Hello,

We build welding cells for shops that make trailer frames and steel racks. Their parts are too long for the small robots we buy today, so we want our own six-axis arc welding robot arm, standing on the floor. We expect to sell 300 a year.

It should reach 2100 mm to the wrist centre and carry 6 kg, torch included, with the load's centre up to 150 mm in front of the tool flange and 100 mm off its axis. The base must swing at least 150° each way and the wrist bend at least 115° each way. Between welds we want 130°/s or more from the three large axes and 270°/s from the wrist. It must return to a point within ±0.1 mm. Ready to weld, it may weigh 350 kg, which is what our cell frames take.

It bolts to four M16 anchors on a 320 mm square. Our cabinet gives 220 V and 5 kW for all motors together, through a size 24B heavy-duty socket. The tool flange is ISO 9409-1-40-4-M6. The robot carries its own wire feeder and a standard 300 mm spool with 15 kg of wire. The torch is a 350 A type with a 38 mm shank, and its hose must stay under 2 m or thin wire jams.

It works among spatter and grinding dust and gets hosed down, so IP65. Following ISO 10218-1, a runaway at full speed, reach and load must end at a solid stop, and the arm must not drop when power fails.

We can pay about 9,000 euros an arm, without feeder and torch. The maker is a machine builder with its own machining shop. No single tool may cost over 5,000 euros, and two fitters with a hoist do the assembly.

Regards,
Purchasing, welding cells

# The design

**What the stretched arm asks for**

1. The worst pose is level and fully stretched. I estimate 53 kg for the lower arm, 40 for the elbow with feeder, 18 for the forearm, 3 for the wrist and 6 for the load.
   - Shoulder: 9.81 × (53×0.35 + 40×0.95 + 18×1.6 + 3×1.92 + 6×2.2) = 1,020 N m.
   - Elbow: 9.81 × (40×0.1 + 18×0.75 + 3×1.07 + 6×1.35) = 280 N m.
   - The swinging inertia about the base axis is about 208 kg m².

**Where 2100 mm comes from**

2. The shoulder (J2) lies 175 mm in front of the base axis (J1) and 550 mm up. The lower arm is 850 mm, and the wrist centre lies 1070 mm ahead of the elbow (J3) and 115 mm above it. Reach is 175 + 850 + √(1070² + 115²) = 2101 mm.
3. The J3 motor sits at the elbow. A parallel rod from the shoulder would take its weight off the arm, but the elbow turns 180° and a rod meets a dead centre within that.
4. The lower arm hangs on one side. A yoke would need a second cheek and bearing. The J2 reducer's bearing is rated 3,920 N m; the arm's sideways overhang puts under 100 N m on it and J1's hardest start about 1,200, so work doesn't call for the yoke; a J1 overrun goes past the rating and stays open (see the check).

**Swinging the base without a hose round the foot**

5. Twelve leads rise through J1 in a bore of 46 mm; they pack within 41 mm. A motor on the axis would block them, so it stands 135 mm off and drives a hollow cycloidal reducer (36.75:1) through gears of 33 and 102 teeth. The gears come before the reducer, which divides their play: 0.16 mm / 102 mm / 36.75 × 2101 mm = 0.09 mm at full reach.

**Keeping the wrist light and the leads inside**

6. J4 has a hollow strain-wave unit in the elbow's nose. The J5 motor lies in the fork's root and drives by belt; the J6 motor lies inside the wrist body. Motors at the elbow with nested shafts would relieve J3 of only 9.81 × (1.3×0.93 + 0.65×1.07) = 19 N m, and the shafts would fill the passage that the leads need.

**Torque, axis by axis (needed / rated / reducer)**

7. All six motors are servos with brakes that close without power.
   - J1: 208 × 2.79 / 1,600 N m peak = 0.36 s to full speed / 650 / 1,176 N m. A hard J2 start tilts its bearing with about 3,100 N m, of 5,880 allowed.
   - J2: 1,020 / 1,100 / 1,568 N m.
   - J3: 280 / 385 / 412 N m.
   - J4: 19 / 54 / 76 N m; its bearing carries about 180 of 580 N m at rest. J3 at its motor's full 950 N m would bring about 600, so its drive is held to 800: 180 + (600 − 180) × (800 − 280) / (950 − 280) = 506 N m.
   - J5: 19 / 34 / 34 N m.
   - J6: 6 / 11 / 16 N m.

**Iron below the elbow, aluminium beyond**

8. Base, turret and lower arm are ductile iron. An aluminium lower arm of the same outside would need about 3 times the 6.5 mm wall for equal stiffness, and would weigh about as much. Elbow housing, fork and wrist body are A356, since J2 and J3 lift them.
9. Dies for such housings would break the 5,000 euro tool limit. They are sand-cast instead, with printed moulds or printed cores. Each hollow must have an opening that lets its core out. The base's foot and the lower arm's tube have 1.5° draft.
10. The forearm is a steel tube, 96 × 3 mm, with two welded flanges. Spigots and holes are finished after welding.

**Stopping a runaway**

11. At 160°/s the stretched arm brings about 0.5 × 208 × 2.79² = 810 J to the J1 stop. Two polyurethane pads serve the drive's own 9 kN. In a real overrun a soft steel leg, 40 × 24 mm, bends and takes the rest; the block is then changed. A rubber buffer for all 810 J would be 50 mm thick or more, as at J2, and cost over 10° of swing each way.
12. J2 has two bonded polyurethane blocks, J3 two buffers. All stand 1 to 3° beyond the working range.

**Wire, current and hose**

13. The feeder rides on the elbow. On the turret its hose would have to span 850 + 1070 mm plus the wrist, over 2 m. From the elbow it is about 1.65 m.
14. The spool stays on the turret. At the elbow its 15.7 kg would add about 140 N m and overload J2.
15. Wire and spool are live. The feeder's channel stands on four 30 mm insulators, and the torch on a 23 mm phenolic disc with bushed screws.

**Water, dust and moving leads**

16. Most fixed spigots have O-rings. Turning joints have lip seals or rely on the reducer's own. Sheet covers press 3 mm foam to 2 mm in a rebate and seat on metal, so screw torque can't crush it.
17. Leads for J3 to J6 run in a 42 mm conduit through the hollow lower arm; those for J5 and J6 go on through J4. The J6 leads lie in two loose turns at J5, which wind and unwind.

**Making**

- Castings: sand-cast, milled, painted.
- Gears: 16MnCr5, hobbed and case-hardened; only bores and journals are ground, so each tooth is 0.08 mm thin to absorb distortion.
- J4 hub and seal ring, cable tubes, trunnion, flanges, J5 reducer pulley, J6 motor cup, spool axle, torch insulator and adapter: turned. Forearm tube: sawn. Cable sleeves: turned acetal.
- Stop blocks, dog, motor pad, wrist cap, torch bracket and clamp: milled.
- Sheet covers, plates, sheet brackets, spatter shield, channel, rail: laser-cut, folded where needed.
- Gaskets: die-cut. Spool guard: hot-formed polycarbonate. Encoder battery board: etched and soldered.
- Bought: motors, reducers, bearings, seals, belt, buffers, socket, conduit fittings, feeder, torch, spool hub.

**Assembly and service**

1. Bolt the J1 reducer under the turret, set both on the base and bolt the carrier from below.
2. Fit cable tube, J1 stop and motor, then the J2 reducer, motor and stops.
3. Hoist on the lower arm. Build the elbow on the bench and bolt it to the arm's head.
4. Build the wrist on the bench; bolt on the forearm.
5. Pull in the harness, already pinned and clamped to its connector plate, then fit the wrist.
6. Close the covers; add spool, feeder and torch.
7. Set zero with a two-pin gauge in the 4 mm holes beside each joint. Grease goes in and out through plugs at J1 to J4; J3's inlet lies under its motor cover, so J3 is greased before that closes.

**Check against the brief**

- Reach 2101 mm: met.
- 6 kg: to be tested. On rated torque J2 has only about 7 % in hand, with estimated masses and without cables and hoses. Add those to the sum before release; past 1,100 N m J2 needs a larger motor. Weigh the first arm.
- Base swing ±165°: met by the joint; how the welding cables follow it from the floor is to be tested. Wrist bend ±130°: met by the joint; the hose's bow over that range is to be tested.
- Speed 148°/s and 300°/s at least: met by the gearing; J2 then turns 2,985 of 3,000 rpm. Lifting the stretched arm that fast takes 1,020 × 2.58 = 2.6 kW from a 1.8 kW motor for a moment. Its torque curve must show that at 2,985 rpm, or a stronger one must go in; then it is to be tested.
- ±0.1 mm: to be tested. J1's gears alone can take 0.09 mm; the reducers' lost motion must be added from their makers' data.
- 350 kg: met. As drawn the arm comes to about 297 kg.
- Anchors, socket, spool, torch: met. Tool flange: met in its threads, pin hole, 25 mm recess and 50 mm rim. A plain front, 72 mm across, would keep out a tool that centres on the rim. The heads of the flange's own screws reach out to 46 + 7 = 53 mm, so the rim stands in front of them, 6.5 mm high. That takes a flange 17 mm thick where a plain one needs 12. The screws' recesses notch the rim and leave about two thirds of it to centre on.
- 220 V: met. 5 kW: met under a cap. The motors' rated outputs alone add up to 5,000 W, so with their losses all six at full load would draw more. The drives are therefore set to share a cap of 5 kW at the mains, which slows moves that load several axes at once.
- Hose under 2 m: met, at about 1.65 m.
- IP65: to be tested. The J1 and J2 motors stand in the open, and their order texts must still ask for IP65.
- Brakes: at rest J2's holds 16 × 121 = 1,936 N m against 1,020 and J3's 4 × 121 = 484 against 280; the drop while they close is to be tested. Runaway stop: not met yet, and then to be tested. Full overruns go past the ratings of at least four bearings, which must be checked afterwards. A J3 buffer's 22 kN × 118 mm = 2,600 N m puts about 1,800 N m on J4's, rated 580. The J1 leg's 32 to 48 kN × 177 mm = 5,700 to 8,500 N m puts about 4,300 to 6,400 on J2's, rated 3,920, and up to 8,500 / 208 × (40×1.13×0.1 + 18×1.78×0.75 + 3×2.1×1.07 + 6×2.38×1.35) = 2,200 on J3's, rated 1,666. A J2 stop's 56 kN × 168 mm = 9,400 N m tilts J1's, which is allowed 5,880. A J2 motor that still pushes brings 2,700 N m / 0.168 m × 0.025 m = 400 J more, which must be added. So that no joint parts, the static limits of these bearings and their screws must be worked out before release; where they don't hold, the stop needs a longer, softer stroke, which costs swing; the base can spare 15° each way.
- 9,000 euros: not costed. Sand castings without dies, standard motor frames and unground teeth serve it. Motors, reducers and castings must be quoted at 300 a year.
- Tool limit: not costed; no part needs a die-casting or injection tool. Patterns and the guard's mould are still to be priced.
- Two fitters with a hoist: to be tried on the first arm. Base and turret have lifting points; how the elbow is slung must be worked out.

A longer stroke for the stops isn't in the model yet.

Weak spots that stay open: the J1 stop block is spent after one full overrun; the torch hose bows some 300 mm to the right and limits J6 to ±180°; and the wrist body has only 2 mm of metal under the J5 bearing where the motor needs room. That metal's strength must be worked out, and the buyer asked whether the other two will do.

design.py (build123d, millimetres) builds the pieces and their assembly, and ends with product, the parts list, where each made piece names the folder of its shop programs. Its other words: bodies: what moves as one, the first standing still; joins: how the copies of a body hold; joints: a tree, each at 0 in the pose drawn; holds_by: the pair that keeps a setting, or hand, or load; couples: gears, screws, belts and cables; cables: drawn only; order: each copy with the way it comes from, and how far; show: about six seconds of the product at work; stands: false if it is held, hung or bolted down; mounted: what a wall, door or bench holds; yearly: how many are made in a year; spec: the ratings, loads, sizes and flows of such a product; drives: what moves each axis; tools: tool points with their payload; unit: two parts of one bought reducer or screw; tolerances: datums, sizes and fits that matter, by piece. Part 1 of 5:

FILE: design.py
import math
from functools import cache
from typing import NamedTuple

from build123d import *


# ---------------- axes and pose
# In each link's frame x points forward, y to the robot's left and z up (on the lower arm, along it).
SHOULDER_X, SHOULDER_Z = 175, 550  # J1 to J2
ARM_LENGTH = 850  # J2 to J3
ELBOW_RISE = 115  # J3 to the forearm's axis
FOREARM_LENGTH = 1070  # J3 to the wrist centre, along the forearm
FLANGE_REACH = 137  # wrist centre to the tool flange
LEAN, DROOP, BEND = -44, 1, 89  # lower arm from upright, forearm from level, wrist from straight

X, Y, Z = Vector(1, 0, 0), Vector(0, 1, 0), Vector(0, 0, 1)
SHOULDER = (SHOULDER_X, SHOULDER_Z)
WRIST_CENTRE = (FOREARM_LENGTH, 0)
BASE = Rot(0, 0, -90)
ARM = BASE * Pos(SHOULDER_X, 0, SHOULDER_Z) * Rot(0, LEAN, 0)
ELBOW = ARM * Pos(0, 0, ARM_LENGTH) * Rot(0, DROOP - LEAN, 0)
FORE = ELBOW * Pos(0, 0, ELBOW_RISE)
WRIST = FORE * Pos(FOREARM_LENGTH, 0, 0) * Rot(0, BEND, 0)

# ---------------- shop standards
PITCH = {3: 0.5, 4: 0.7, 5: 0.8, 6: 1, 8: 1.25, 10: 1.5, 12: 1.75}
TAP_DRILL = {3: 2.5, 4: 3.3, 5: 4.2, 6: 5, 8: 6.8, 10: 8.5, 12: 10.2}
CLEARANCE = {3: 3.4, 4: 4.5, 5: 5.5, 6: 6.6, 8: 9, 10: 11, 12: 13.5}
HEAD = {3: 5.5, 4: 7, 5: 8.5, 6: 10, 8: 13, 10: 16, 12: 18}
HEAD_ROOM = {3: 6.5, 4: 7.6, 5: 10, 6: 11, 8: 15, 10: 18, 12: 20}
POINT = 0.5 / math.tan(math.radians(70))  # length of a 140 degree drill point, in diameters
SLIP, WIDE_SLIP = 0.04, 0.1  # come off a spigot's diameter; the wide one on the cycloidal reducers
TIGHT, PLASTIC_TIGHT = 0.03, 0.09  # interference of hardened dowels and of a bearing in aluminium, and of the acetal sleeves
LEAD_IN = 0.8
GASKET, GASKET_GAP = 1.5, 1.2  # free and squeezed
FOAM, FOAM_GAP = 3, 2  # the same for closed-cell foam, which lies in a rebate under each sheet cover; the cover is screwed on the metal round it
SQUEEZED = 0.8  # what is left of an O-ring's cord
COVER_SHEET = 3


def polar(r, angle, centre=(0, 0)):
    return centre[0] + r * math.cos(math.radians(angle)), centre[1] + r * math.sin(math.radians(angle))


def bolt_circle(d, count, start=0, centre=(0, 0)):
    return [polar(d / 2, start + 360 * k / count, centre) for k in range(count)]


def corners(a, b, centre=(0, 0)):
    return [(centre[0] + u * a / 2, centre[1] + v * b / 2) for u, v in ((1, 1), (-1, 1), (-1, -1), (1, -1))]


def box(u0, u1, v0, v1):
    return [(u1, v1), (u0, v1), (u0, v0), (u1, v0)]


def mirrored(half, axis=1):
    """A closed outline from its half; axis is the coordinate that changes sign."""
    return [*half, *(tuple(-c if k == axis else c for k, c in enumerate(p)) for p in reversed(half) if p[axis])]


def inset(points, by):
    """A counter-clockwise polygon moved inward."""
    moved = []
    for a, b, c in zip(points[-1:] + points, points, points[1:] + points[:1]):
        m, n = (Vector(p[1] - q[1], q[0] - p[0]).normalized() for p, q in ((a, b), (b, c)))
        step = (m + n) * (by / (1 + m.dot(n)))
        moved.append((b[0] + step.X, b[1] + step.Y, *b[2:]))
    return moved


def across(way, level):
    """The plane square to an axis; its sketch coordinates are the other two axes in their order."""
    return Plane.YZ.offset(level) if way.X else Plane.XZ.offset(-level) if way.Y else Plane.XY.offset(level)


def spots(way, level, points):
    return [across(way, level).from_local_coords(p) for p in points]


def stand(way, level, at=(0, 0), turn=0):
    """The place of a round piece whose own z points along way."""
    plane = across(way, level)
    return Location(Plane(plane.from_local_coords(at), x_dir=plane.x_dir, z_dir=way)) * Rot(0, 0, turn)


def outline(points, r=0):
    """A polygon with round corners; a third number gives a corner its own radius."""
    flat = [Vector(p[:2]) for p in points]
    turns = []
    for a, b, c, p in zip(flat[-1:] + flat, flat, flat[1:] + flat[:1], points):
        back, on, radius = (a - b).normalized(), (c - b).normalized(), p[2] if len(p) > 2 else r
        half = math.radians(back.get_angle(on)) / 2
        run = radius / math.tan(half)
        turns.append((b + back * run, b + (back + on).normalized() * radius * (1 / math.sin(half) - 1), b + on * run) if run > 1e-3 else (b,))
    edges = [Edge.make_three_point_arc(*turn) for turn in turns if len(turn) > 1]
    edges += [Edge.make_line(a[-1], b[0]) for a, b in zip(turns, turns[1:] + turns[:1]) if (a[-1] - b[0]).length > 1e-4]
    with BuildSketch() as sketch:
        add(Face(Wire(edges)))
    return sketch.face()


def discs(r, at=((0, 0),)):
    with BuildSketch() as sketch:
        with Locations(*at):
            Circle(r)
    return sketch.sketch


def pad(way, low, high, sketch, edge=0, mode=Mode.ADD, draft=0):
    """Extrudes a sketch between two levels of an axis; edge rounds the rim at high."""
    solid = extrude(across(way, low) * sketch, amount=high - low, dir=way, taper=draft, mode=Mode.PRIVATE)
    if edge:
        rim = [e for e in solid.edges() if all(abs(e.position_at(t).dot(way) - high) < 1e-4 for t in (0, 0.5))]
        solid = [s.fillet(edge, [e for e in rim if e in s.edges()]) for s in solid.solids()]
    add(solid, mode=mode)


def pocket(way, low, high, sketch, edge=0):
    pad(way, low, high, sketch, edge, Mode.SUBTRACT)


def spin(profile, mode=Mode.ADD):
    """Revolves a profile of (radius, z) about z."""
    revolve(Plane.XZ * outline(profile), Axis.Z, mode=mode)


def broken(profile, by=0.5):
    """A counter-clockwise turned profile with its outer corners chamfered."""
    points = []
    for a, b, c in zip(profile[-1:] + profile, profile, profile[1:] + profile[:1]):
        before, after = Vector(b) - Vector(a), Vector(c) - Vector(b)
        drilled = b[0] < 4 and min(before.Y, after.Y) < 0
        if b[0] and not drilled and before.normalized().cross(after.normalized()).Z > 0.99 and min(before.length, after.length) > 2.5 * by:
            points += [tuple(Vector(b) - before.normalized() * by)[:2], tuple(Vector(b) + after.normalized() * by)[:2]]
        else:
            points.append(b)
    return points


def seal_cone(r, end, side=1):
    """The lead-in on the end of a shaft that meets a seal's lip first, as ISO 6194-1 asks; side is the way that the end looks."""
    less, length = (2, 5.5) if r > 25 else (1.5, 3.5)
    return [(r, end - side * length), (r - less, end)][::side]


def ring(inner, outer, low, high):
    return [(inner / 2, low), (outer / 2, low), (outer / 2, high), (inner / 2, high)]


class Holes(NamedTuple):
    """Holes of one size. way points out of the face; above is how far over that face the tool still cuts."""

    kind: str  # drill, tap, ream, pin (reamed to its floor in a jig), sink (flat drill), bore (milled), seat (finish bored, with a lead-in)
    way: Vector
    at: list
    d: float
    depth: float
    above: float = 0

    @property
    def pilot(self):
        """Diameter and depth of the drill that goes ahead."""
        if self.kind == "tap":
            return TAP_DRILL[self.d], self.depth + 2 * PITCH[self.d]
        return (round(self.d - 0.2, 1), self.depth + (self.kind == "ream")) if self.kind in ("ream", "pin") else (self.d, self.depth)

    def profile(self):
        r, (d, deep) = self.d / 2, self.pilot
        mouth = [(r, self.above)]
        if self.kind == "seat":
            mouth = [(r, -LEAD_IN), (r + LEAD_IN, 0)]
        if self.kind in ("pin", "sink", "bore", "seat"):
            return [(0, -self.depth), (r, -self.depth), *mouth, (0, mouth[-1][1])]
        step = [(d / 2, -self.depth), (r, -self.depth)] if d < self.d else []
        return [(0, -deep - POINT * d), (d / 2, -deep), *step, *mouth, (0, self.above)]


def holes(kind, way, level, at, d, depth, above=0):
    return Holes(kind, way, spots(way, level, at), d, depth, above)


def bore(way, level, d, depth, at=(0, 0), above=0):
    return holes("bore", way, level, [at], d, depth, above)


def seat(way, level, d, depth, at=(0, 0)):
    return holes("seat", way, level, [at], d, depth)


def tapped(way, level, at, d, engaged):
    return holes("tap", way, level, at, d, engaged + 2 * PITCH[d], 0.5)


def passing(way, level, at, d, thick, sunk=0):
    """Clearance holes for screws of size d, counterbored by sunk."""
    return [*([holes("sink", way, level, at, HEAD_ROOM[d], sunk, 1)] if sunk else []), holes("drill", way, level, at, CLEARANCE[d], thick + 0.5, 0.5)]


DOWELS = {5: 14, 6: 14, 8: 20, 12: 30}  # diameter: length


def dowel_holes(way, level, at, d, kind="ream"):
    """A dowel stands half in each piece."""
    return holes(kind, way, level, at, d, DOWELS[d] / 2 + 0.5, 0.5)


def zero_hole(place, way):
    """Each link has one on either side of a joint. At zero they lie in line and take a gauge with two 4 mm pins, and the encoder is set"""
    return Holes("pin", way, [Vector(place)], 4, 6, 0.5)


def round_about(way, level, r, angle, centre=(0, 0)):
    """A place on a round face about an axis, and the way out of it."""
    middle, place = spots(way, level, [centre, polar(r, angle, centre)])
    return place, (place - middle).normalized()


def face_ring(d):
    """Bore and cord of the O-ring that lies round a spigot of diameter d"""
    return (d + 2, 2) if d >= 80 else (d + 1, 1.5)


def ring_room(d):
    """Diameter and depth of its recess at the mouth of the seat, which squeezes it by a fifth."""
    inner, cord = face_ring(d)
    return inner + 2 * cord + 0.4, SQUEEZED * cord


def sealed_seat(way, level, d, depth, at=(0, 0)):
    wide, deep = ring_room(d)
    return [bore(way, level, wide, deep, at), seat(way, level - deep * way.dot(X + Y + Z), d, depth - deep, at)]


def sealed_mouth(d, z, side=1):
    """The same recess in a turned profile; side is the way that the face looks."""
    wide, deep = ring_room(d)
    return [(wide / 2, z), (wide / 2, z - side * deep), (d / 2, z - side * deep)][::side]


def face_groove(size, z, side=1):
    """The profile of the groove for an O-ring of that bore and cord, in a face."""
    inner, cord = size
    return ring(inner, inner + 2.8 * cord, *sorted((z, z - side * SQUEEZED * cord)))


def machine(features):
    """Cuts bores and holes from the part that is being built."""
    tools = [(h, revolve(Plane.XZ * outline(h.profile()), Axis.Z, mode=Mode.PRIVATE).solid()) for h in features]
    if tools:
        add([Location(Plane(p, z_dir=h.way)) * tool for h, tool in tools for p in h.at], mode=Mode.SUBTRACT)


def turned(profile, features=(), grooves=()):
    with BuildPart() as part:
        spin(profile)
        for cut in grooves:
            spin(cut, Mode.SUBTRACT)
        machine(features)
    return part.part


def plate(sketch, thick, features=()):
    with BuildPart() as part:
        extrude(sketch, amount=thick, dir=Z)
        machine(features)
    return part.part


def pierced(shape, *cuts):
    with BuildSketch() as sketch:
        add(shape)
        for cut in cuts:
            add(cut, mode=Mode.SUBTRACT)
    return sketch.sketch


def screw_holes(d, at):
    return discs(CLEARANCE[d] / 2, at)


def joined(*shapes):
    with BuildSketch() as sketch:
        for shape in shapes:
            add(shape)
    return sketch.sketch


# ---------------- bought units
class Motor(NamedTuple):
    frame: float
    flange: float
    body: float
    cap: float
    pilot: tuple  # diameter, height
    circle: float
    screw: int
    shaft: tuple  # diameter, length
    key: tuple  # width, length, height over the shaft
    rotor: tuple  # diameter, length
    end_screw: int = 0
    plug: float = 10  # how far the encoder's socket stands out

    @property
    def cap_r(self):
        return 0.42 * self.frame


MOTOR_130 = dict(frame=130, flange=14, cap=46, pilot=(110, 5), circle=145, screw=8, shaft=(22, 57), key=(6, 26, 2.5), rotor=(74, 86), end_screw=6)
MOTOR_60 = dict(frame=60, flange=7, cap=24, pilot=(50, 3), circle=70, screw=5, shaft=(14, 30), key=(5, 16, 2))
MOTORS = {
    1: Motor(body=184, plug=12, **MOTOR_130),
    2: Motor(body=174, **MOTOR_130),
    3: Motor(80, 10, 185, 30, (70, 3), 90, 6, (19, 35), (6, 20, 2.5), (44, 100), 6),
    4: Motor(body=126, rotor=(31, 60), **MOTOR_60),
    5: Motor(body=100, rotor=(31, 36), **MOTOR_60),
    6: Motor(40, 6, 98, 20, (30, 2.5), 46, 4, (8, 25), (2, 10, 0.8), (20, 42), 3, plug=0),
}
OIL_SEALS = {4: (14, 24, 5), 6: (8, 18, 5)}  # these motors come with their own
OUTLET = (40, 7, 14, 18)  # both flying leads of the J6 motor leave the back of one moulded grip, along the case: place, height, width, length
OUTLET_PITCH = 7  # between the two leads there
END_THREAD = 3  # depth of the thread in a shaft's end, in diameters
END_GRIP, END_SEAL = 20, 1  # shaft end to the end screw's sealing washer, and its thickness
SOCKET_BACK, SOCKET_HIGH, ENCODER_PLUG = 36, 48, 32  # the connectors of the two large motors


def motor_bolts(n, centre=(0, 0)):
    return bolt_circle(MOTORS[n].circle, 4, 45, centre)


def key_level(n):
    """Middle of the key, from the motor's flange."""
    m = MOTORS[n]
    return (5 if m.frame > 60 else 2) + m.key[1] / 2 - m.shaft[1]


def brake_span(m):
    return m.body - 0.26 * m.frame - 6, m.body - 6


def make_motor(n):
    """Stator case: flange face on z = 0, shaft toward -z, power socket on +x."""
    m = MOTORS[n]
    half, notch = m.frame / 2, m.circle / 8**0.5 - HEAD[m.screw] / 2 - 1.5
    with BuildPart() as case:
        pad(Z, 0, m.flange, outline(corners(m.frame, m.frame), 0.07 * m.frame))
        side = [(half, -notch + 2), (half, notch - 2), (half - 2, notch), (notch, notch, 3)]
        section = [(*polar(math.hypot(*p[:2]), math.degrees(math.atan2(p[1], p[0])) + a), *p[2:]) for a in range(0, 360, 90) for p in [(half - 2, -notch), *side]]
        pad(Z, m.flange, m.body, outline(section))
        pad(Z, -m.pilot[1], 0, discs((m.pilot[0] - SLIP) / 2))
        if m.frame > 100:  # cooling grooves
            grooves = [(u, v) for u in (-33, -27, -21, 21, 27, 33) for v in (-half, half)]
            pocket(Z, m.flange + 6, m.body - 24, discs(1.6, grooves + [(-half, u) for u, v in grooves if v > 0]))
            pocket(Z, m.body - 12, m.body - 11, pierced(outline(corners(m.frame + 2, m.frame + 2)), outline(inset(section, 0.8))))  # the end shield's seam and screws
            pad(Z, m.body, m.body + 4, discs(3.8, corners(70, 114)), 0.6)
            pocket(Z, m.body + 1.5, m.body + 4, joined(*(outline(bolt_circle(4.2, 6, 0, at)) for at in corners(70, 114))))
        if n == 1:
            pad(X, half, half + 20, outline(corners(46, 46, (0, m.body - SOCKET_BACK)), 4), 2)
            pad(X, half + 20, half + SOCKET_HIGH, discs(16, [(0, m.body - SOCKET_BACK)]), 2)
        elif n == 6:
            pad(X, half, half + OUTLET[1], outline(corners(*OUTLET[2:], (0, OUTLET[0])), 2), 1)
        elif n > 2:
            pad(X, half, half + 0.2 * m.frame, outline(corners(0.36 * m.frame, 0.36 * m.frame, (0, m.body - 0.3 * m.frame)), 2), 1)
        if n in OIL_SEALS:
            pocket(Z, -m.pilot[1], OIL_SEALS[n][2] - m.pilot[1], discs(OIL_SEALS[n][1] / 2))
        pocket(Z, -m.pilot[1], m.body, discs(m.shaft[0] / 2 + 0.3))
        pocket(Z, m.flange + 6, m.flange + 12 + m.rotor[1], discs(m.rotor[0] / 2 + 0.6))
        pocket(Z, *brake_span(m), discs(0.31 * m.frame))
        pocket(Z, 0, m.flange, screw_holes(m.screw, motor_bolts(n)))
    return case.part


def make_motor_brake(n):
    m = MOTORS[n]
    return turned(broken(ring(m.shaft[0] + 0.6, 0.62 * m.frame, *brake_span(m))))


def make_motor_encoder(n):
    m = MOTORS[n]
    with BuildPart() as cap:
        pad(Z, m.body, m.body + m.cap, discs(m.cap_r), 0.07 * m.frame)
        pocket(Z, m.body, m.body + m.cap / 2 + 1, discs(m.shaft[0] / 2 + 0.3))
        if m.plug:
            pad(X, m.cap_r - 4, m.cap_r + m.plug, discs(0.08 * m.frame, [(0, m.body + 0.4 * m.cap)]), 1)
    return cap.part


def make_motor_seal(n):
    """Drawn in its place in the motor's pilot."""
    return stand(-Z, OIL_SEALS[n][2] - MOTORS[n].pilot[1]) * make_seal(*OIL_SEALS[n])


def make_terminal_box():
    m = MOTORS[2]
    with BuildPart() as case:
        pad(X, m.frame / 2, m.frame / 2 + SOCKET_HIGH, outline(corners(34, 58, (0, m.body - SOCKET_BACK)), 4), 3)
    return case.part


def make_encoder_plug():
    return turned(broken([(0, 0), (10, 0), (10, 9), (8, 9), (8, 20), (9.5, 20), (9.5, ENCODER_PLUG), (0, ENCODER_PLUG)]))


def key_outline(n):
    width, length, _ = MOTORS[n].key
    with BuildSketch() as sketch:
        with Locations((0, key_level(n))):
            SlotOverall(length, width, rotation=90)
    return sketch.sketch


def motor_threads(n):
    m = MOTORS[n]
    return [holes("tap", -Z, -m.shaft[1], [(0, 0)], m.end_screw, END_THREAD * m.end_screw)] if m.end_screw else []


def make_motor_rotor(n):
    m = MOTORS[n]
    r, low = (m.shaft[0] - 0.02) / 2, m.flange + 9
    with BuildPart() as rotor:
        spin(broken([(0, -m.shaft[1]), (r, -m.shaft[1]), (r, low), (m.rotor[0] / 2, low), (m.rotor[0] / 2, low + m.rotor[1]), (r, low + m.rotor[1]), (r, m.body + m.cap / 2), (0, m.body + m.cap / 2)]))
        pocket(X, m.shaft[0] / 2 + m.key[2] - m.key[0], m.shaft[0], key_outline(n))
        machine(motor_threads(n))
    return rotor.part


def make_key(n):
    """DIN 6885 A, drawn in its place on the motor's shaft."""
    m = MOTORS[n]
    with BuildPart() as key:
        pad(X, m.shaft[0] / 2 + m.key[2] - m.key[0], m.shaft[0] / 2 + m.key[2], key_outline(n))
    return key.part


def keyway(n):
    """Width of the hub's keyway, and its floor from the axis."""
    m = MOTORS[n]
    return m.key[0], m.shaft[0] / 2 + m.key[2] + 0.3


def cut_keyway(n, low, high):
    width, floor = keyway(n)
    pocket(Z, low, high, outline(box(0, floor, -width / 2, width / 2)))


def clusters(radii, step, count, start):
    return [polar(r, start + a + step * (k - (count - 1) / 2)) for a in (0, 120, 240) for r in radii for k in range(count)]


class Cycloid(NamedTuple):
    """z = 0 is the seat of the case's flange; the output looks toward +z."""

    flange: tuple  # diameter, thickness
    pilot: tuple  # diameter, depth
    body: tuple  # diameter, top
    output: tuple  # diameter, face
    case_bolts: list
    case_screw: int
    sunk: float
    output_bolts: list
    motor_gap: float  # motor's flange to the seat
    hub: float  # the input gear's diameter at its seal
    o_ring: tuple  # bore and cord, in the output's face


CYCLOIDS = {
    2: Cycloid((280, 24), (204, 22), (232, 61), (200, 82), bolt_circle(254, 12), 12, 13, clusters((70, 90), 16, 3, 30), 54, 40, (108, 3)),
    3: Cycloid((190, 24), (160, 23), (160, 49), (132, 57), bolt_circle(175, 16, 11.25), 8, 0, clusters((50,), 25, 3, 30), 90, 30, (70, 3)),
}
CARRIER_THREAD = 15
CORD = 3  # O-rings on the reducers' pilots
GROOVE = (2.4, 4.2)  # depth, width


def groove(d, z):
    return ring(d - 2 * GROOVE[0], d + 2, z - GROOVE[1] / 2, z + GROOVE[1] / 2)


def make_cycloid_case(n):
    c = CYCLOIDS[n]
    pilot, bearing = (c.pilot[0] - WIDE_SLIP) / 2, c.output[0] / 2 + 0.3
    with BuildPart() as case:
        spin(broken([(bearing - 12, -c.pilot[1]), (pilot, -c.pilot[1]), (pilot, 0), (c.flange[0] / 2, 0), (c.flange[0] / 2, c.flange[1]), (c.body[0] / 2, c.flange[1]), (c.body[0] / 2, c.body[1]), (bearing, c.body[1]), (bearing, 6), (bearing - 12, 6)], 1))
        spin(groove(c.pilot[0], -c.pilot[1] / 2), Mode.SUBTRACT)
        machine(passing(Z, c.flange[1], c.case_bolts, c.case_screw, c.flange[1], c.sunk))
    return case.part


def carrier_threads(n):
    return [tapped(Z, CYCLOIDS[n].output[1], CYCLOIDS[n].output_bolts, 10, CARRIER_THREAD)]


def make_cycloid_carrier(n):
    c = CYCLOIDS[n]
    r, hole = (c.output[0] - WIDE_SLIP) / 2, c.hub / 2 + 0.5
    return turned(broken([(hole, -c.pilot[1]), (r - 12, -c.pilot[1]), (r - 12, 6.3), (r, 6.3), (r, c.output[1]), (hole, c.output[1])], 1), carrier_threads(n), [face_groove(c.o_ring, c.output[1])])


def shaft_end(n):
    return MOTORS[n].shaft[1] - CYCLOIDS[n].motor_gap


def make_cycloid_input(n):
    """The input gear that comes with the reducer, bored and keyed for the motor"""
    c, m = CYCLOIDS[n], MOTORS[n]
    low, end, top, through = m.pilot[1] + 1 - c.motor_gap, shaft_end(n), c.output[1] - 14, CLEARANCE[m.end_screw] / 2
    with BuildPart() as gear:
        spin(broken([(m.shaft[0] / 2, low), *seal_cone(c.hub / 2, low, -1), (c.hub / 2, top), (7, top), (7, end + END_GRIP), (through, end + END_GRIP), (through, end), (m.shaft[0] / 2, end)]))
        cut_keyway(n, low, end)
    return gear.part


class Wave(NamedTuple):
    """Strain-wave unit with its own crossed roller bearing; z = 0 is the flange's seat and the output looks toward +z."""

    flange: tuple  # diameter, thickness
    body: tuple  # diameter, depth, top
    output: tuple  # diameter, face
    case_bolts: list
    case_screw: int
    output_bolts: list
    output_screw: tuple  # size, length in the thread
    shaft: tuple  # bore, diameter, the input end's diameter, its level
    input_bolts: list = []
    input_screw: tuple = ()


WAVES = {
    4: Wave((147, 11), (115, 32.5, 21), (97, 25), bolt_circle(132, 12, 15), 5, bolt_circle(72, 12), (5, 8), (36, 44, 54, -39.5), bolt_circle(45, 6), (4, 6)),
    5: Wave((95, 8), (74, 22, 18), (62, 22), bolt_circle(84, 12, 15), 3, bolt_circle(46, 8), (4, 8), (21, 25, 34, -28.5), bolt_circle(27.5, 6), (3, 5)),
    6: Wave((84, 7), (64, 22, 17), (56, 20), bolt_circle(74, 12), 3, bolt_circle(46, 8, 22.5), (4, 6), (8, 18, 22, -26)),
}
WAVE_RECESS = (56, 5)  # pilot in the J4 output
OUTPUT_RINGS = {5: (54, 1.5), 6: (22, 2)}  # O-rings in the faces of the other two
J6_END_GRIP = 6  # the web in the J6 wave generator, which an end screw draws onto the motor's shaft


def make_wave_housing(n):
    w = WAVES[n]
    r, room, hole = (w.body[0] - SLIP) / 2, w.output[0] / 2 + 0.3, w.shaft[1] / 2 + 0.3
    profile = [(hole, -w.body[1]), (r, -w.body[1]), (r, 0), (w.flange[0] / 2, 0), (w.flange[0] / 2, w.flange[1]), (r, w.flange[1]), (r, w.body[2]), (room, w.body[2]), (room, 2), (hole, 2)]
    return turned(broken(profile), passing(Z, w.flange[1], w.case_bolts, w.case_screw, w.flange[1]))


def wave_output_threads(n):
    w = WAVES[n]
    return [tapped(Z, w.output[1], w.output_bolts, *w.output_screw)]


def wave_input_threads(n):
    w = WAVES[n]
    return [tapped(-Z, w.shaft[3], w.input_bolts, *w.input_screw)] if w.input_bolts else []


def make_wave_output(n):
    w = WAVES[n]
    recess = sealed_seat(Z, w.output[1], *WAVE_RECESS) if n == 4 else []
    grooves = [face_groove(OUTPUT_RINGS[n], w.output[1])] if n in OUTPUT_RINGS else []
    return turned(broken(ring(w.shaft[1] + 0.6, w.output[0] - SLIP, 2.3, w.output[1])), recess + wave_output_threads(n), grooves)


def make_wave_input(n):
    w = WAVES[n]
    hole, d, end, low = w.shaft
    neck, top = -w.body[1] - (1.5 if n == 6 else 0.4), w.output[1] - 6
    head, through, web = HEAD_ROOM[3] / 2, CLEARANCE[3] / 2, J6_SHAFT_END + J6_END_GRIP
    inside = [(head, top), (head, web), (through, web), (through, J6_SHAFT_END), (hole / 2, J6_SHAFT_END)] if n == 6 else [(hole / 2, top)]
    with BuildPart() as shaft:
        spin(broken([(hole / 2, low), ((end - SLIP) / 2, low), ((end - SLIP) / 2, neck), (d / 2, neck), (d / 2, top), *inside], 0.3))
        if n == 6:
            cut_keyway(n, low, J6_SHAFT_END)
        machine(wave_input_threads(n))
    return shaft.part


@cache
def cap_screw(d, length):
    """ISO 4762"""
    r, head, tip = d / 2, HEAD[d] / 2, 0.12 * d
    with BuildPart() as screw:
        spin([(0, -length), (r - tip, -length), (r, tip - length), (r, 0), (head, 0), (head, 0.9 * d), (head - 0.1 * d, d), (0, d)])
        pocket(Z, 0.45 * d, d, outline(bolt_circle({3: 2.5, 4: 3, 5: 4, 6: 5, 8: 6, 10: 8, 12: 10}[d] / math.cos(math.pi / 6), 6)))
    return screw.part


@cache
def button_screw(d, length):
    """ISO 7380"""
    r, head, high = d / 2, 0.95 * d, 0.55 * d
    with BuildPart() as screw:
        spin([(0, -length), (0.38 * d, -length), (r, 0.12 * d - length), (r, 0), (head, 0), (head, 0.15 * high), (0.75 * head, 0.7 * high), (0.4 * head, high), (0, high)])
        pocket(Z, 0.4 * high, high, outline(bolt_circle(0.69 * d, 6)))
    return screw.part


WASHERS = {4: (4.3, 9, 0.8), 6: (6.4, 12, 1.6)}


def make_washer(inner, outer, thick):
    return turned(ring(inner, outer, 0, thick))


CLINCH_HOLE = 8.7


def make_clinch_nut():
    """M6, as set; the sheet lies under z = 0."""
    return turned([(3, -0.9), (CLINCH_HOLE / 2, -0.9), (CLINCH_HOLE / 2, 0), (5.5, 0), (5.5, 4), (3, 4)])


def make_seal(d, outer, w):
    """Rotary shaft seal; its open side looks toward +z."""
    r, h = d / 2, (outer - d) / 2
    case = [(0.93, 0), (1, 0.1), (1, 0.9), (0.93, 1), (0.76, 1), (0.72, 0.95), (0.72, 0.28)]
    lip = [(0.3, 0.28), (0.25, 0.42), (0.4, 0.6), (0.4, 0.85), (0.23, 0.95), (0, 0.72), (0.2, 0.28), (0.22, 0)]
    return turned([(r + a * h, b * w) for a, b in case] + [(r + a * w, b * w) for a, b in lip])


def make_o_ring(inner, cord):
    with BuildPart() as o_ring:
        Torus((inner + cord) / 2, cord / 2)
    return o_ring.part


def make_pilot_ring(d):
    """Stretched into the groove of a pilot of diameter d."""
    return make_o_ring(d - 2 * GROOVE[0], CORD)


# Each lead's diameter and its place in the bundle
BIG_LEADS = [(10, polar(15.5, 345)), (6, polar(17.5, 22)), (12, polar(14.5, 270)), (6, polar(17.5, 310))]  # power and encoder of J1 and J2
ARM_LEADS = list(zip((7, 5, 5.5, 5, 5, 5, 4.5, 4.5), bolt_circle(21, 8)))  # of J3 to J6
J1_LEADS = BIG_LEADS + [(d, (u - 5, v + 5)) for d, (u, v) in ARM_LEADS]  # all twelve lie within 41 across
WRIST_LEADS = list(zip((5, 5, 4.5, 4.5), bolt_circle(12, 4, 90)))  # of J5 and J6


def make_cable_bush(d, length, leads):
    """Rubber, slit to each hole. Its two ribs grip and seal in a bore of diameter d."""
    r, rib = d / 2 - 0.2, d / 2 + 0.4
    with BuildPart() as bush:
        spin([(0, 0), (r, 0), *(p for z in (0.3 * length, 0.7 * length) for p in ((r, z - 1.5), (rib, z), (r, z + 1.5))), (r, length), (0, length)])
        pocket(Z, 0, length, joined(*(discs(lead / 2, [at]) for lead, at in leads)))
    return bush.part


def make_bearing_ring(d, outer, w, inner):
    """The balls are one rib on the inner ring that runs in the outer one"""
    land, balls = (d + 0.3 * (outer - d)) / 2, 0.2 * (outer - d)
    rib = lambda play: [(land + play, 0.3 * w - play), (land + balls + play, 0.3 * w - play), (land + balls + play, 0.7 * w + play), (land + play, 0.7 * w + play)]
    profile = [(d / 2, 0), (land, 0), *rib(0), (land, w), (d / 2, w)] if inner else [(land + 0.1, 0), (outer / 2, 0), (outer / 2, w), (land + 0.1, w), *rib(0.1)[::-1]]
    return turned(broken(profile, 0.3))


BUFFER = (36, 32, 8, 10)  # diameter, height, and the thread and length of its stud
PLUG = (10, 8)  # grease plug: thread, length


def make_buffer():
    wide, high, d, length = BUFFER
    return turned([(0, -length), (d / 2, -length), (d / 2, 0), (wide / 2, 0), (wide / 2, high, 3), (0, high)])


def make_grease_plug():
    with BuildPart() as plug:
        spin([(0, -PLUG[1]), (PLUG[0] / 2, -PLUG[1]), (PLUG[0] / 2, 0), (7, 0), (7, 3, 0.6), (0, 3)])
        pocket(Z, -2, 3, outline(bolt_circle(5.8, 6)))
    return plug.part


def grease_port(way, level, at, wall, above=1):
    """A spot face, a thread for the plug and a passage through the wall."""
    return [holes("sink", way, level + way.dot(X + Y + Z), at, 18, 1, above), tapped(way, level, at, *PLUG), holes("drill", way, level, at, TAP_DRILL[PLUG[0]], wall)]


# ---------------- spur gears
class Gear(NamedTuple):
    module: float
    teeth: int
    low: float
    high: float

    @property
    def tip(self):
        return self.module * (self.teeth + 2) / 2


BACKLASH = 0.08  # off each tooth: it takes up what hardening distorts, for only bores and journals are ground


def cut_teeth(g):
    """Cuts the gaps of a 20 degree involute gear; a tooth lies on +x."""
    pitch = g.module * g.teeth / 2
    base, root, over = pitch * math.cos(math.radians(20)), pitch - 1.25 * g.module, g.tip + 0.2
    involute = lambda r: math.tan(a := math.acos(min(base / r, 1))) - a
    half = lambda r: math.degrees(math.pi / (2 * g.teeth) + BACKLASH / (2 * pitch) + involute(r) - involute(pitch))
    start = max(base, root)
    with BuildSketch() as gap:
        with BuildLine():
            for side in (1, -1):
                ThreePointArc(*[polar(r, side * half(r)) for r in (start, pitch, over)])
            foot = [polar(r, half(r)) for r in ([start, root] if start > root else [root])]
            Polyline(*mirrored(foot))
            Polyline(polar(over, half(over)), (over + 1, 0), polar(over, -half(over)))
        make_face()
    with BuildSketch() as gaps:
        with PolarLocations(0, g.teeth, 180 / g.teeth):
            add(gap.sketch)
    pocket(Z, g.low, g.high, gaps.sketch)


# ---------------- base
FOOT, FOOT_TOP, ANCHOR_TOP, RELIEF = 390, 26, 30, 3
ANCHORS = corners(320, 320)  # mates with M16 anchors on a 320 square
FOOT_DOWELS = [(176, 118), (176, -118)]
LIFTING_THREADS = corners(224, 352)
FLOOR_OPENING, FLOOR_REBATE, FLOOR_LEDGE = 143, 151.5, 25  # two radii, and the top of the ledge
CONE = [(0, 20), (190, 20), (190, FOOT_TOP), (173, FOOT_TOP, 12), (147, 165, 200), (143, 233, 2), (0, 233)]
CONE_ROOM = [(0, -1), (FLOOR_OPENING, -1), (FLOOR_OPENING, FLOOR_LEDGE), (164.5, FLOOR_LEDGE, 5), (139, 165, 190), (135, 219, 10), (100, 219, 8), (90, 205, 4), (0, 205)]
BASE_TOP, CARRIER_SEAT, BASE_CEILING = 233, 227, 207
BOX_BACK, BOX_SIDE, BOX_TOP, BOX_WALL, BOX_BLEND = -262, 110, 185, 8, 10
PANEL_Z = 95  # middle of the connector plate
PANEL, PANEL_WINDOW, PANEL_REBATE = (216, 174), (172, 140), (190, 158)  # the gasket lies in the rebate, and the plate on the metal round it
PANEL_SCREWS = [(y, z) for y in (-99, 99) for z in (-78, 0, 78)]
HATCH_AT, HATCH, HATCH_WINDOW, HATCH_REBATE, HATCH_FACE = (-202, 100), (108, 130), (76, 98), (92, 114), 114
HATCH_SCREWS = corners(92, 114)
FLOOR_PLATE, FLOOR_SEAT = 330, 8
FLOOR_SCREWS = bolt_circle(313, 8, 22.5)
RATING_AT, RATING, RATING_SCREWS = (-204, 134), (104, 60), corners(94, 50)
STOP_GUARDS, STOP_GUARD_TOP = [(-220, side * 86) for side in (1, -1)], 216  # blocks beside the stop
STOP_FACE, STOP_PLAY, STOP_TOP = 12, 0.1, 260  # half the J1 stop block's thickness
STOP_LEG, STOP_FLOOR = (-206, -166), 156  # the ends of its leg, and the floor of the slot that this stands in
STOP_BOSS, STOP_BOSS_LOW, STOP_BOSS_TOP, STOP_BEAM = 34, 147, 190, -203  # half width and height of the boss round the slot; the front of the beam behind it
STOP_SCREW, STOP_SEAT = (-245, 0), 188  # one screw holds the block's tail down
J1_CARRIER_BOLTS, J1_CASE_BOLTS = bolt_circle(142, 9), bolt_circle(242, 14)
J1_CARRIER, J1_PILOT = 180, 216
TUBE, TUBE_BORE, TUBE_TOP, TUBE_FLANGE = 60, 52, 367, (96, 6)
TUBE_SCREWS = bolt_circle(80, 4, 45)
SOCKET_AT, SOCKET_WINDOW, SOCKET_SCREWS = (-42, 0), (35, 112), corners(32, 130)  # mates with a size 24B heavy-duty socket
HARNESS_CLAMP, HARNESS_SCREWS = (86, 18, 32), [(-35, 0), (35, 0)]  # length, width and height of each half
# The clamp sits on a lug of the connector plate, so the plate comes off with its wiring and draws the harness's loop after it
HARNESS_AT, LUG_FACE = (-165, PANEL_Z), SOCKET_AT[0] + HARNESS_CLAMP[2]
EARTH_AT, EARTH_FACE = (26, 46), -232  # a boss behind the connector plate, spot-faced and kept free of paint
OUTLET_AT, OUTLET_FACE, OUTLET_END = (-12, 188), -143, -84  # J1's grease leaves under the reducer, through a rib
OUTLET_RIB = (11, -52)  # its half width and inner end leave 6 mm of iron round both drillings
SUMP, SUMP_DRAIN = (104, 2), -46  # a recess under the carrier, and where the passage starts in it
J1_ZERO = -54  # where the zero holes of base and turret lie


def shifted(points, by):
    return [(u + by[0], v + by[1]) for u, v in points]


def box_blends():
    """The box runs into the cone with a fillet along each side and one across its top."""
    with BuildPart() as sides:
        spin([(0, FOOT_TOP), CONE[3][:2], *CONE[4:]])
        pad(Z, FOOT_TOP, BASE_TOP - 4, outline(box(BOX_BACK + 10, -60, -BOX_SIDE, BOX_SIDE)))
        seams = [e for e in sides.edges() if e.geom_type != GeomType.LINE and all(abs(abs((e @ t).Y) - BOX_SIDE) < 1e-3 for t in (0, 0.5, 1))]
        fillet(seams, BOX_BLEND)
        pocket(Z, BOX_TOP - 2, BASE_TOP, discs(FOOT))
    with BuildPart() as top:
        spin([(130, BOX_TOP - 1), (162, BOX_TOP - 1), (162, BOX_TOP), (145.7, BOX_TOP, BOX_BLEND), (144.5, BOX_TOP + 14), (130, BOX_TOP + 14)])
        pad(Z, BOX_TOP - 1, BASE_TOP, outline(box(BOX_BACK, -60, 2 - BOX_SIDE, BOX_SIDE - 2)), mode=Mode.INTERSECT)
    return [sides.part, top.part]


@cache
def base_outside():
    blends = box_blends()
    with BuildPart() as outside:
        pad(Z, RELIEF, FOOT_TOP, outline(corners(FOOT, FOOT), 32), 3, draft=1.5)
        for u, v in corners(2, 2):
            pad(Z, 0, RELIEF, outline([(u * FOOT / 2, v * FOOT / 2, 32), (u * 104, v * FOOT / 2, 0), (u * 104, v * 104), (u * FOOT / 2, v * 104, 0)], 8))
            pad(Z, FOOT_TOP - 4, ANCHOR_TOP, outline([(u * 194, v * 194, 31), (u * 134, v * 194), (u * 134, v * 134, 16), (u * 194, v * 134)], 4), 2)
        pad(Z, RELIEF, BOX_TOP, outline(box(BOX_BACK, -60, -BOX_SIDE, BOX_SIDE), 2), 1.5)
        pad(Y, BOX_SIDE, HATCH_FACE, outline(corners(*HATCH, HATCH_AT), 8))
        for at in STOP_GUARDS:
            pad(Z, BOX_TOP, STOP_GUARD_TOP, outline(corners(48, 38, at), 5), 3)
        pad(Z, BOX_TOP, STOP_BOSS_TOP, outline(box(BOX_BACK + 4, -120, -STOP_BOSS, STOP_BOSS), 12), 3)
        spin(CONE)
        add(blends)
    return outside.part


def base_rooms():
    """The box, the cone, the window between them and the two openings"""
    with BuildPart() as rooms:
        pad(X, BOX_BACK + 18, -100, outline(box(BOX_WALL - BOX_SIDE, BOX_SIDE - BOX_WALL, FOOT_TOP, BOX_TOP - BOX_WALL), 8))
        pad(X, BOX_BACK + 18, -202, outline(box(BOX_WALL - BOX_SIDE, BOX_SIDE - BOX_WALL, 14, 40), 8))
        spin(CONE, Mode.SUBTRACT)
        pad(X, -200, -80, outline(box(-64, 70, 44, 150), 20))
        pocket(Z, STOP_BOSS_LOW, BOX_TOP, outline(box(STOP_LEG[0] - 22, -120, -STOP_BOSS, STOP_BOSS), 8))
        pocket(X, EARTH_FACE - 2, EARTH_FACE + 26, outline([(EARTH_AT[0] + u, v, r) for u, v, r in ((12, 0, 0), (12, EARTH_AT[1] + 12, 11), (-12, EARTH_AT[1] + 12, 11), (-12, 0, 0))]))
        pocket(Y, -BOX_SIDE, BOX_SIDE, outline(box(BOX_BACK, STOP_BEAM, PANEL_Z + PANEL_WINDOW[1] / 2, BOX_TOP), 4))  # a beam under the stop
        pocket(Y, -BOX_SIDE, BOX_WALL + 4 - BOX_SIDE, discs(7, shifted(RATING_SCREWS, RATING_AT)))  # bosses keep the outside threads blind
        pocket(Y, BOX_SIDE - BOX_WALL - 5, BOX_SIDE, discs(8, shifted(HATCH_SCREWS, HATCH_AT)))
        pad(X, BOX_BACK - 10, BOX_BACK + 20, outline(corners(*PANEL_WINDOW, (0, PANEL_Z)), 12))
        pad(Y, BOX_SIDE - BOX_WALL - 2, HATCH_FACE + 10, outline(corners(*HATCH_WINDOW, HATCH_AT), 8))
        spin(CONE_ROOM)
        pocket(Y, OUTLET_FACE, OUTLET_RIB[1], outline(box(OUTLET_AT[0] - OUTLET_RIB[0], OUTLET_AT[0] + OUTLET_RIB[0], OUTLET_AT[1] - OUTLET_RIB[0], CARRIER_SEAT), 6))
    return rooms.part


@cache
def base_body():
    outside, rooms = base_outside(), base_rooms()
    with BuildPart() as body:
        add(outside)
        add(rooms, mode=Mode.SUBTRACT)
    return body.part


BASE_CUTS = [
    bore(-Z, 0, FLOOR_PLATE + 2, FLOOR_SEAT),
    bore(-Z, FLOOR_SEAT, 2 * FLOOR_REBATE, FOAM_GAP),
    bore(-Z, BASE_CEILING - 2, TUBE_FLANGE[0] + 4, 2),
    holes("sink", -Z, BASE_CEILING - 2, J1_CARRIER_BOLTS, HEAD_ROOM[12], 2),
    tapped(-Z, FLOOR_SEAT, FLOOR_SCREWS, 5, 9),
    tapped(-Z, BASE_CEILING, TUBE_SCREWS, 5, 10),
    holes("ream", -Z, 0, FOOT_DOWELS, 12, FOOT_TOP + 1),
    seat(Z, BASE_TOP, J1_CARRIER, BASE_TOP - CARRIER_SEAT),
    bore(Z, CARRIER_SEAT, *SUMP),
    seat(Z, CARRIER_SEAT - SUMP[1], TUBE, CARRIER_SEAT - BASE_CEILING + 1),
    bore(-Z, BASE_CEILING, *ring_room(TUBE)),
    *passing(Z, CARRIER_SEAT, J1_CARRIER_BOLTS, 12, 22),
    holes("sink", Z, ANCHOR_TOP, ANCHORS, 36, 2),
    holes("drill", Z, ANCHOR_TOP, ANCHORS, 18, ANCHOR_TOP + 0.5),
    tapped(Z, FOOT_TOP, LIFTING_THREADS, 10, 15),
    tapped(-X, BOX_BACK, shifted(PANEL_SCREWS, (0, PANEL_Z)), 5, 7),
    tapped(Y, HATCH_FACE, shifted(HATCH_SCREWS, HATCH_AT), 5, 9),
    bore(Z, STOP_BOSS_TOP, 36, STOP_BOSS_TOP - STOP_SEAT, STOP_SCREW),
    tapped(Z, STOP_SEAT, [STOP_SCREW], 6, 10),
    holes("sink", -X, EARTH_FACE - 2, [EARTH_AT], 26, 2, 1),
    tapped(-X, EARTH_FACE, [EARTH_AT], 6, 13),
    tapped(-Y, -BOX_SIDE, shifted(RATING_SCREWS, RATING_AT), 3, 4),
    *grease_port(-Y, OUTLET_FACE, [OUTLET_AT], OUTLET_END - OUTLET_FACE + 2, 4),
]
SUMP_PASSAGE = Vector(0, SUMP_DRAIN - OUTLET_END, CARRIER_SEAT - OUTLET_AT[1])
BASE_JIG = [
    Holes("drill", SUMP_PASSAGE.normalized(), [Vector(OUTLET_AT[0], OUTLET_END, OUTLET_AT[1]) + SUMP_PASSAGE], 6, SUMP_PASSAGE.length),
    zero_hole(*round_about(Z, BASE_TOP - 7, 143.4, J1_ZERO)),
]


def panel_rebate(at=(0, 0)):
    return outline(corners(*PANEL_REBATE, at), 21)


def hatch_rebate():
    return outline(corners(*HATCH_REBATE, HATCH_AT), 16)


def stop_slot():
    half = STOP_FACE + STOP_PLAY / 2
    return outline(box(STOP_LEG[0] - 9, STOP_LEG[1] + 9, -half, half), 8.5)


def make_base():
    with BuildPart() as base:
        add(base_body())
        pocket(X, BOX_BACK, BOX_BACK + FOAM_GAP, panel_rebate((0, PANEL_Z)))
        pocket(Y, HATCH_FACE - FOAM_GAP, HATCH_FACE, hatch_rebate())
        pocket(Z, STOP_FLOOR, STOP_BOSS_TOP, stop_slot())
        machine(BASE_CUTS + BASE_JIG)
    return base.part


SPARE_PORTS, PORT = [(52, 0), (52, -42)], 22
LARGE_PORT_AT, LARGE_PORT = (52, 44), 30
BOARD, BOARD_AT, BOARD_SCREWS = (66, 54), (0, 19), corners(58, 46)
PACK_AT, PACK_SCREWS = (0, -28), [(-30, 0), (30, 0)]
STANDOFFS = shifted(BOARD_SCREWS, BOARD_AT) + shifted(PACK_SCREWS, PACK_AT)
STANDOFF, STANDOFF_THREAD = (4.2, 10), 4
PANEL_SHEET = 5


def floor_flat():
    return pierced(discs(FLOOR_PLATE / 2), screw_holes(5, FLOOR_SCREWS))


def floor_gasket_flat():
    return pierced(discs(FLOOR_REBATE - 0.5), discs(FLOOR_OPENING))


def panel_flat():
    return pierced(outline(corners(*PANEL), 5), screw_holes(5, PANEL_SCREWS), outline(corners(*SOCKET_WINDOW, SOCKET_AT), 3), discs(PORT / 2, SPARE_PORTS), discs(LARGE_PORT / 2, [LARGE_PORT_AT]))


def panel_gasket_flat():
    return pierced(outline(inset(corners(*PANEL_REBATE), 0.5), 20.5), outline(corners(*PANEL_WINDOW), 12))


LUG_NUTS = [(HARNESS_AT[0], HARNESS_AT[1] + z) for z, _ in HARNESS_SCREWS]


def lug_flat():
    half = [(HARNESS_AT[0] + 11, 46), (HARNESS_AT[0] - 15, 46), (BOX_BACK, 28, 0)]
    return pierced(Pos(0, PANEL_Z) * outline(mirrored(half), 5), discs(CLINCH_HOLE / 2, LUG_NUTS))


def hatch_flat():
    return pierced(outline(corners(*HATCH), 8), screw_holes(5, HATCH_SCREWS))


def hatch_gasket_flat():
    return pierced(outline(inset(corners(*HATCH_REBATE), 0.5), 15.5), outline(corners(*HATCH_WINDOW), 8))


def rating_flat():
    return pierced(outline(corners(*RATING), 3), screw_holes(3, RATING_SCREWS))


PANEL_CUTS = [tapped(Z, PANEL_SHEET, shifted(SOCKET_SCREWS, SOCKET_AT), 4, PANEL_SHEET)]
HATCH_CUTS = [holes("ream", Z, COVER_SHEET, STANDOFFS, STANDOFF[0], COVER_SHEET + 1)]
RATING_SHEET = 1


def make_floor_plate():
    return plate(floor_flat(), COVER_SHEET)


def make_floor_gasket():
    return plate(floor_gasket_flat(), FOAM)


def make_connector_plate():
    return plate(panel_flat(), PANEL_SHEET, PANEL_CUTS)


def make_harness_lug():
    return plate(lug_flat(), PANEL_SHEET)


def make_connector_gasket():
    return plate(panel_gasket_flat(), FOAM)


def make_battery_cover():
    return plate(hatch_flat(), COVER_SHEET, HATCH_CUTS)


def make_battery_gasket():
    return plate(hatch_gasket_flat(), FOAM)


def make_rating_plate():
    return plate(rating_flat(), RATING_SHEET)


BOARD_THICK = 1.6


def make_encoder_battery_board():
    return plate(pierced(outline(corners(*BOARD)), discs(1.6, BOARD_SCREWS)), BOARD_THICK)


PACK = (51, 30, 15)


def make_battery_pack():
    return plate(outline(corners(*PACK[:2]), 3), PACK[2])


def make_battery_box():
    """It stands on the cover, over the pack."""
    ears = STANDOFF[1] - COVER_SHEET
    with BuildPart() as case:
        pad(Z, ears, ears + BOARD_THICK, pierced(outline(corners(68, 14), 4), screw_holes(3, PACK_SCREWS)))
        pad(Z, 0, PACK[2] + 1.7, outline(corners(PACK[0] + 3, PACK[1] + 3), 4.5), 1.5)
        pocket(Z, 0, PACK[2] + 0.2, outline(corners(PACK[0] + 0.4, PACK[1] + 0.4), 3.2))
        pocket(Z, 0, PACK[2] + 2, discs(5))
    return case.part


STANDOFF_THREADS = [holes("tap", Z, STANDOFF[1], [(0, 0)], 3, STANDOFF_THREAD)]


def make_standoff():
    """As set: its hexagon head has sunk into the sheet, and is drawn round"""
    floor = STANDOFF[1] - STANDOFF_THREAD
    return turned([(0, 0), (STANDOFF[0] / 2, 0), (STANDOFF[0] / 2, STANDOFF[1]), (1.5, STANDOFF[1]), (1.5, floor), (0, floor)])


EARTH_RING, EARTH_BARREL, EARTH_SLEEVE = 1, 5.6, (6.7, 13, 26.5)  # the sleeve's diameter, and its ends from the screw

BARREL_AT = (0, EARTH_BARREL / 2)


def make_earth_terminal():
    start = EARTH_SLEEVE[1] - 0.8
    with BuildPart() as terminal:
        pad(Z, 0, EARTH_RING, pierced(joined(discs(6), outline(corners(12.8, 0.85 * EARTH_BARREL, (6.4, 0)))), discs(3.2)))
        pad(X, start, start + 6.2, pierced(discs(EARTH_BARREL / 2, [BARREL_AT]), discs(EARTH_BARREL / 2 - EARTH_RING, [BARREL_AT])))
    return terminal.part


def make_earth_sleeve():
    with BuildPart() as sleeve:
        pad(X, *EARTH_SLEEVE[1:], discs(EARTH_SLEEVE[0] / 2, [BARREL_AT]), 0.2)
        pocket(X, *EARTH_SLEEVE[1:], discs(EARTH_BARREL / 2 + 0.03, [BARREL_AT]))
    return sleeve.part


TOOTHED_WASHER = (6.4, 11, 0.7)


def make_toothed_washer():
    """DIN 6797 A, pressed flat."""
    inner, outer, thick = TOOTHED_WASHER
    return plate(pierced(discs(outer / 2), discs(inner / 2), discs(1, bolt_circle(outer, 8))), thick)


def make_harness_clamp():
    """One half, from its back on z = 0. The screws close the gap between two on the bush's ribs."""
    length, width, high = HARNESS_CLAMP
    with BuildPart() as half:
        pad(Z, 0, high - 0.2, pierced(outline(corners(length, width), 4), screw_holes(6, HARNESS_SCREWS)))
        pocket(Y, -width / 2, width / 2, discs(COLLAR_BORE / 2, [(0, high)]))
    return half.part


SOCKET_BODY, SOCKET_INSERT, MODULE = 120, (34, 110), 14.6  # lengths of housing, frame and each module


def socket_flange():
    return pierced(outline(corners(44, 140), 5), screw_holes(4, SOCKET_SCREWS))


def make_socket_gasket():
    return plate(pierced(socket_flange(), outline(corners(*SOCKET_WINDOW), 3)), GASKET)


def make_socket_housing():
    end = SOCKET_BODY / 2
    with BuildPart() as housing:
        pad(Z, 0, 5, socket_flange())
        pad(Z, 5, 28, outline(corners(43, SOCKET_BODY), 5), 1.5)
        pocket(Z, 0, 28, outline(corners(*SOCKET_INSERT), 3))
        for side in (1, -1):  # locking levers
            for u in (-24, 21.5):
                pad(X, u, u + 2.5, outline([(side * (end + v), z) for v, z in ((-18, 10), (22, 22), (22, 32), (-2, 30), (-12, 42), (-20, 40))], 2))
            pad(X, -24, 24, discs(4, [(side * (end + 17), 26)]))
    return housing.part


def make_socket_insert():
    """Two modules for J1 and J2, two for J3 to J6, and a double one for the encoders."""
    large, small, signal = [(k - 2.5) * MODULE for k in (0, 1)], [(k - 2.5) * MODULE for k in (2, 3)], 2 * MODULE
    with BuildPart() as insert:
        pad(Z, -14, 34, outline(corners(*SOCKET_INSERT), 3), 1)
        pocket(Z, 26, 34, discs(2.2, [(u, v - 2.5) for v in large for u in (-10, 0, 10)]))
        pocket(Z, 26, 34, discs(1, [(u, v + 4) for v in large for u in (-12, -4, 4, 12)]))
        pocket(Z, 26, 34, discs(1.4, [(u, v + w) for v in small for w in (-3.3, 3.3) for u in (-10.5, -3.5, 3.5, 10.5)]))
        pocket(Z, 26, 34, discs(0.7, [(3 * u, signal + 6 * w) for u in range(-4, 5) for w in (-1, 0, 1)]))
        pocket(Z, 33, 34, joined(*(outline(corners(SOCKET_INSERT[0], 0.6, (0, k * MODULE))) for k in (-3, -2, -1, 0, 1, 3))))
    return insert.part


def make_blanking_plug(d):
    r = d / 2
    return turned([(0, -10), (r - 1, -10), (r + 0.7, -PANEL_SHEET - 0.8), (r + 0.7, -PANEL_SHEET), (r, -PANEL_SHEET), (r, 0.2), (r + 1.5, 0.2), (r + 3, -0.2), (r + 3, 3, 1.5), (0, 3)])


# The pads and the leg take the drive's peak torque, 9 kN, and spring back. An overrun at full speed and reach brings 810 J: a pad takes 70 J,
# and the soft leg, 40 x 24, bends by 23 degrees under 32 to 48 kN. The dog still holds it then; the block is changed.
STOP_PAD, STOP_PAD_AT, STOP_PAD_HOLES, STOP_PAD_FLOOR = (75, 50, 15), (-204, 235), [(-16, 0), (16, 0)], 2
STOP_TAIL, STOP_NOTCH = (STOP_SCREW[0] - 11, STOP_SCREW[0] + 11), STOP_TOP - STOP_PAD[1]
J1_STOP = [*((x, STOP_SEAT) for x in STOP_TAIL), (STOP_TAIL[1], STOP_NOTCH, 9), (STOP_LEG[0], STOP_NOTCH, 9), *((x, STOP_FLOOR + 1) for x in STOP_LEG), (STOP_LEG[1], STOP_TOP), (STOP_TAIL[0], STOP_TOP)]
J1_STOP_THICK, J1_STOP_SUNK = 2 * STOP_FACE, 7
J1_STOP_CUTS = [tapped(Z, J1_STOP_THICK, shifted(STOP_PAD_HOLES, STOP_PAD_AT), 6, J1_STOP_THICK), *passing(Y, STOP_TOP, [(STOP_SCREW[0], STOP_FACE)], 6, STOP_TOP - STOP_SEAT, J1_STOP_SUNK)]


def make_j1_stop_block():
    return plate(outline(J1_STOP, 3), J1_STOP_THICK, J1_STOP_CUTS)


def make_stop_pad():
    """The screws bear on steel washers that are cast into it."""
    length, width, thick = STOP_PAD
    with BuildPart() as stop_pad:
        pad(Z, 0, thick, pierced(outline(corners(length, width), 2), screw_holes(6, STOP_PAD_HOLES)), 1.5)
        pocket(Z, STOP_PAD_FLOOR, thick, discs(6.5, STOP_PAD_HOLES))
    return stop_pad.part


TUBE_LENGTH = TUBE_TOP - BASE_CEILING
J1_TUBE = broken([(TUBE_BORE / 2, -TUBE_FLANGE[1]), (TUBE_FLANGE[0] / 2, -TUBE_FLANGE[1]), (TUBE_FLANGE[0] / 2, 0), ((TUBE - SLIP) / 2, 0), *seal_cone((TUBE - SLIP) / 2, TUBE_LENGTH), (TUBE_BORE / 2 + 0.4, TUBE_LENGTH), (TUBE_BORE / 2, TUBE_LENGTH - 0.4)], 1)
J1_TUBE_CUTS = passing(-Z, -TUBE_FLANGE[1], TUBE_SCREWS, 5, TUBE_FLANGE[1])


def make_j1_cable_tube():
    return turned(J1_TUBE, J1_TUBE_CUTS)


# An acetal sleeve keeps the leads off the steel. It hangs by its collar, is tight for 20 mm under that, and has round mouths
J1_LINING_BORE, J1_LINING_LOW, J1_LINING_COLLAR = 46, -14, (55.4, 4)


def lining_j1():
    hole, free, tight = J1_LINING_BORE / 2, TUBE_BORE / 2 - 0.2, (TUBE_BORE + PLASTIC_TIGHT) / 2
    collar, top = J1_LINING_COLLAR[0] / 2, TUBE_LENGTH + J1_LINING_COLLAR[1]
    return [(hole, J1_LINING_LOW, 2.4), (free, J1_LINING_LOW), (free, TUBE_LENGTH - 22), (tight, TUBE_LENGTH - 20), (tight, TUBE_LENGTH), (collar, TUBE_LENGTH), (collar, top), (hole, top, 2.4)]


def make_j1_cable_sleeve():
    return turned(lining_j1())


# ---------------- J1 drive
CASE_LOW, RIM_LOW, RIM_TOP, REDUCER_TOP, SLEEVE_TOP = 236, 276, 298, 296, 318
J1_CASE_SUNK = 11
GEAR_BOLTS, GEAR_BORE = bolt_circle(108, 6), 70
J1_CARRIER_THREADS = [tapped(-Z, CARRIER_SEAT, J1_CARRIER_BOLTS, 12, 20)]
J1_SLEEVE_THREADS = [tapped(Z, SLEEVE_TOP, GEAR_BOLTS, 8, 14)]
J1_O_RING, J1_FACE_RING = RIM_LOW + 11, (108, 3)


def make_j1_reducer_case():
    pilot, hole = (J1_PILOT - WIDE_SLIP) / 2, J1_CARRIER / 2 + 0.3
    with BuildPart() as case:
        spin(broken([(hole, CASE_LOW), (134, CASE_LOW), (134, RIM_LOW), (pilot, RIM_LOW), (pilot, REDUCER_TOP), (hole - 10, REDUCER_TOP), (hole - 10, 270.3), (hole, 270.3)], 1))
        spin(groove(J1_PILOT, J1_O_RING), Mode.SUBTRACT)
        machine(passing(-Z, CASE_LOW, J1_CASE_BOLTS, 10, RIM_LOW - CASE_LOW, J1_CASE_SUNK))
    return case.part


def make_j1_reducer_carrier():
    r = (J1_CARRIER - WIDE_SLIP) / 2
    return turned(broken([(37, CARRIER_SEAT), (r, CARRIER_SEAT), (r, 270), (r - 10, 270), (r - 10, REDUCER_TOP), (37, REDUCER_TOP)], 1), J1_CARRIER_THREADS, [face_groove(J1_FACE_RING, CARRIER_SEAT, -1)])


def make_j1_reducer_sleeve():
    spigot = (GEAR_BORE - SLIP) / 2
    return turned(broken([(32, 262), (36.6, 262), (36.6, REDUCER_TOP + 1), (63, REDUCER_TOP + 1), (63, SLEEVE_TOP), (spigot, SLEEVE_TOP), (spigot, SLEEVE_TOP + 5), (32, SLEEVE_TOP + 5)]), J1_SLEEVE_THREADS)


J1_WHEEL, J1_PINION = Gear(2, 102, 0, 20), Gear(2, 33, 0, 23)
GEAR_BEARING, GEAR_BEARING_LOW, END_FLOAT = (80, 100, 10), 344, 1  # its outer ring floats: the reducer places the gear
JOURNAL_TIGHT = 0.01  # k5, which leaves the thin bearing its clearance
JOURNAL, JOURNAL_D = GEAR_BEARING_LOW - SLEEVE_TOP, GEAR_BEARING[0] + JOURNAL_TIGHT
CENTRE_GEAR = broken([(GEAR_BORE / 2, 0), (J1_WHEEL.tip, 0), (J1_WHEEL.tip, J1_WHEEL.high), (43, J1_WHEEL.high), (43, JOURNAL), (JOURNAL_D / 2, JOURNAL), (JOURNAL_D / 2, JOURNAL + GEAR_BEARING[2]), (GEAR_BORE / 2, JOURNAL + GEAR_BEARING[2])])
CENTRE_GEAR_CUTS = [*passing(Z, J1_WHEEL.high, GEAR_BOLTS, 8, J1_WHEEL.high, 9), holes("drill", Z, J1_WHEEL.high, bolt_circle(156, 6, 30), 24, J1_WHEEL.high + 0.5, 0.5)]
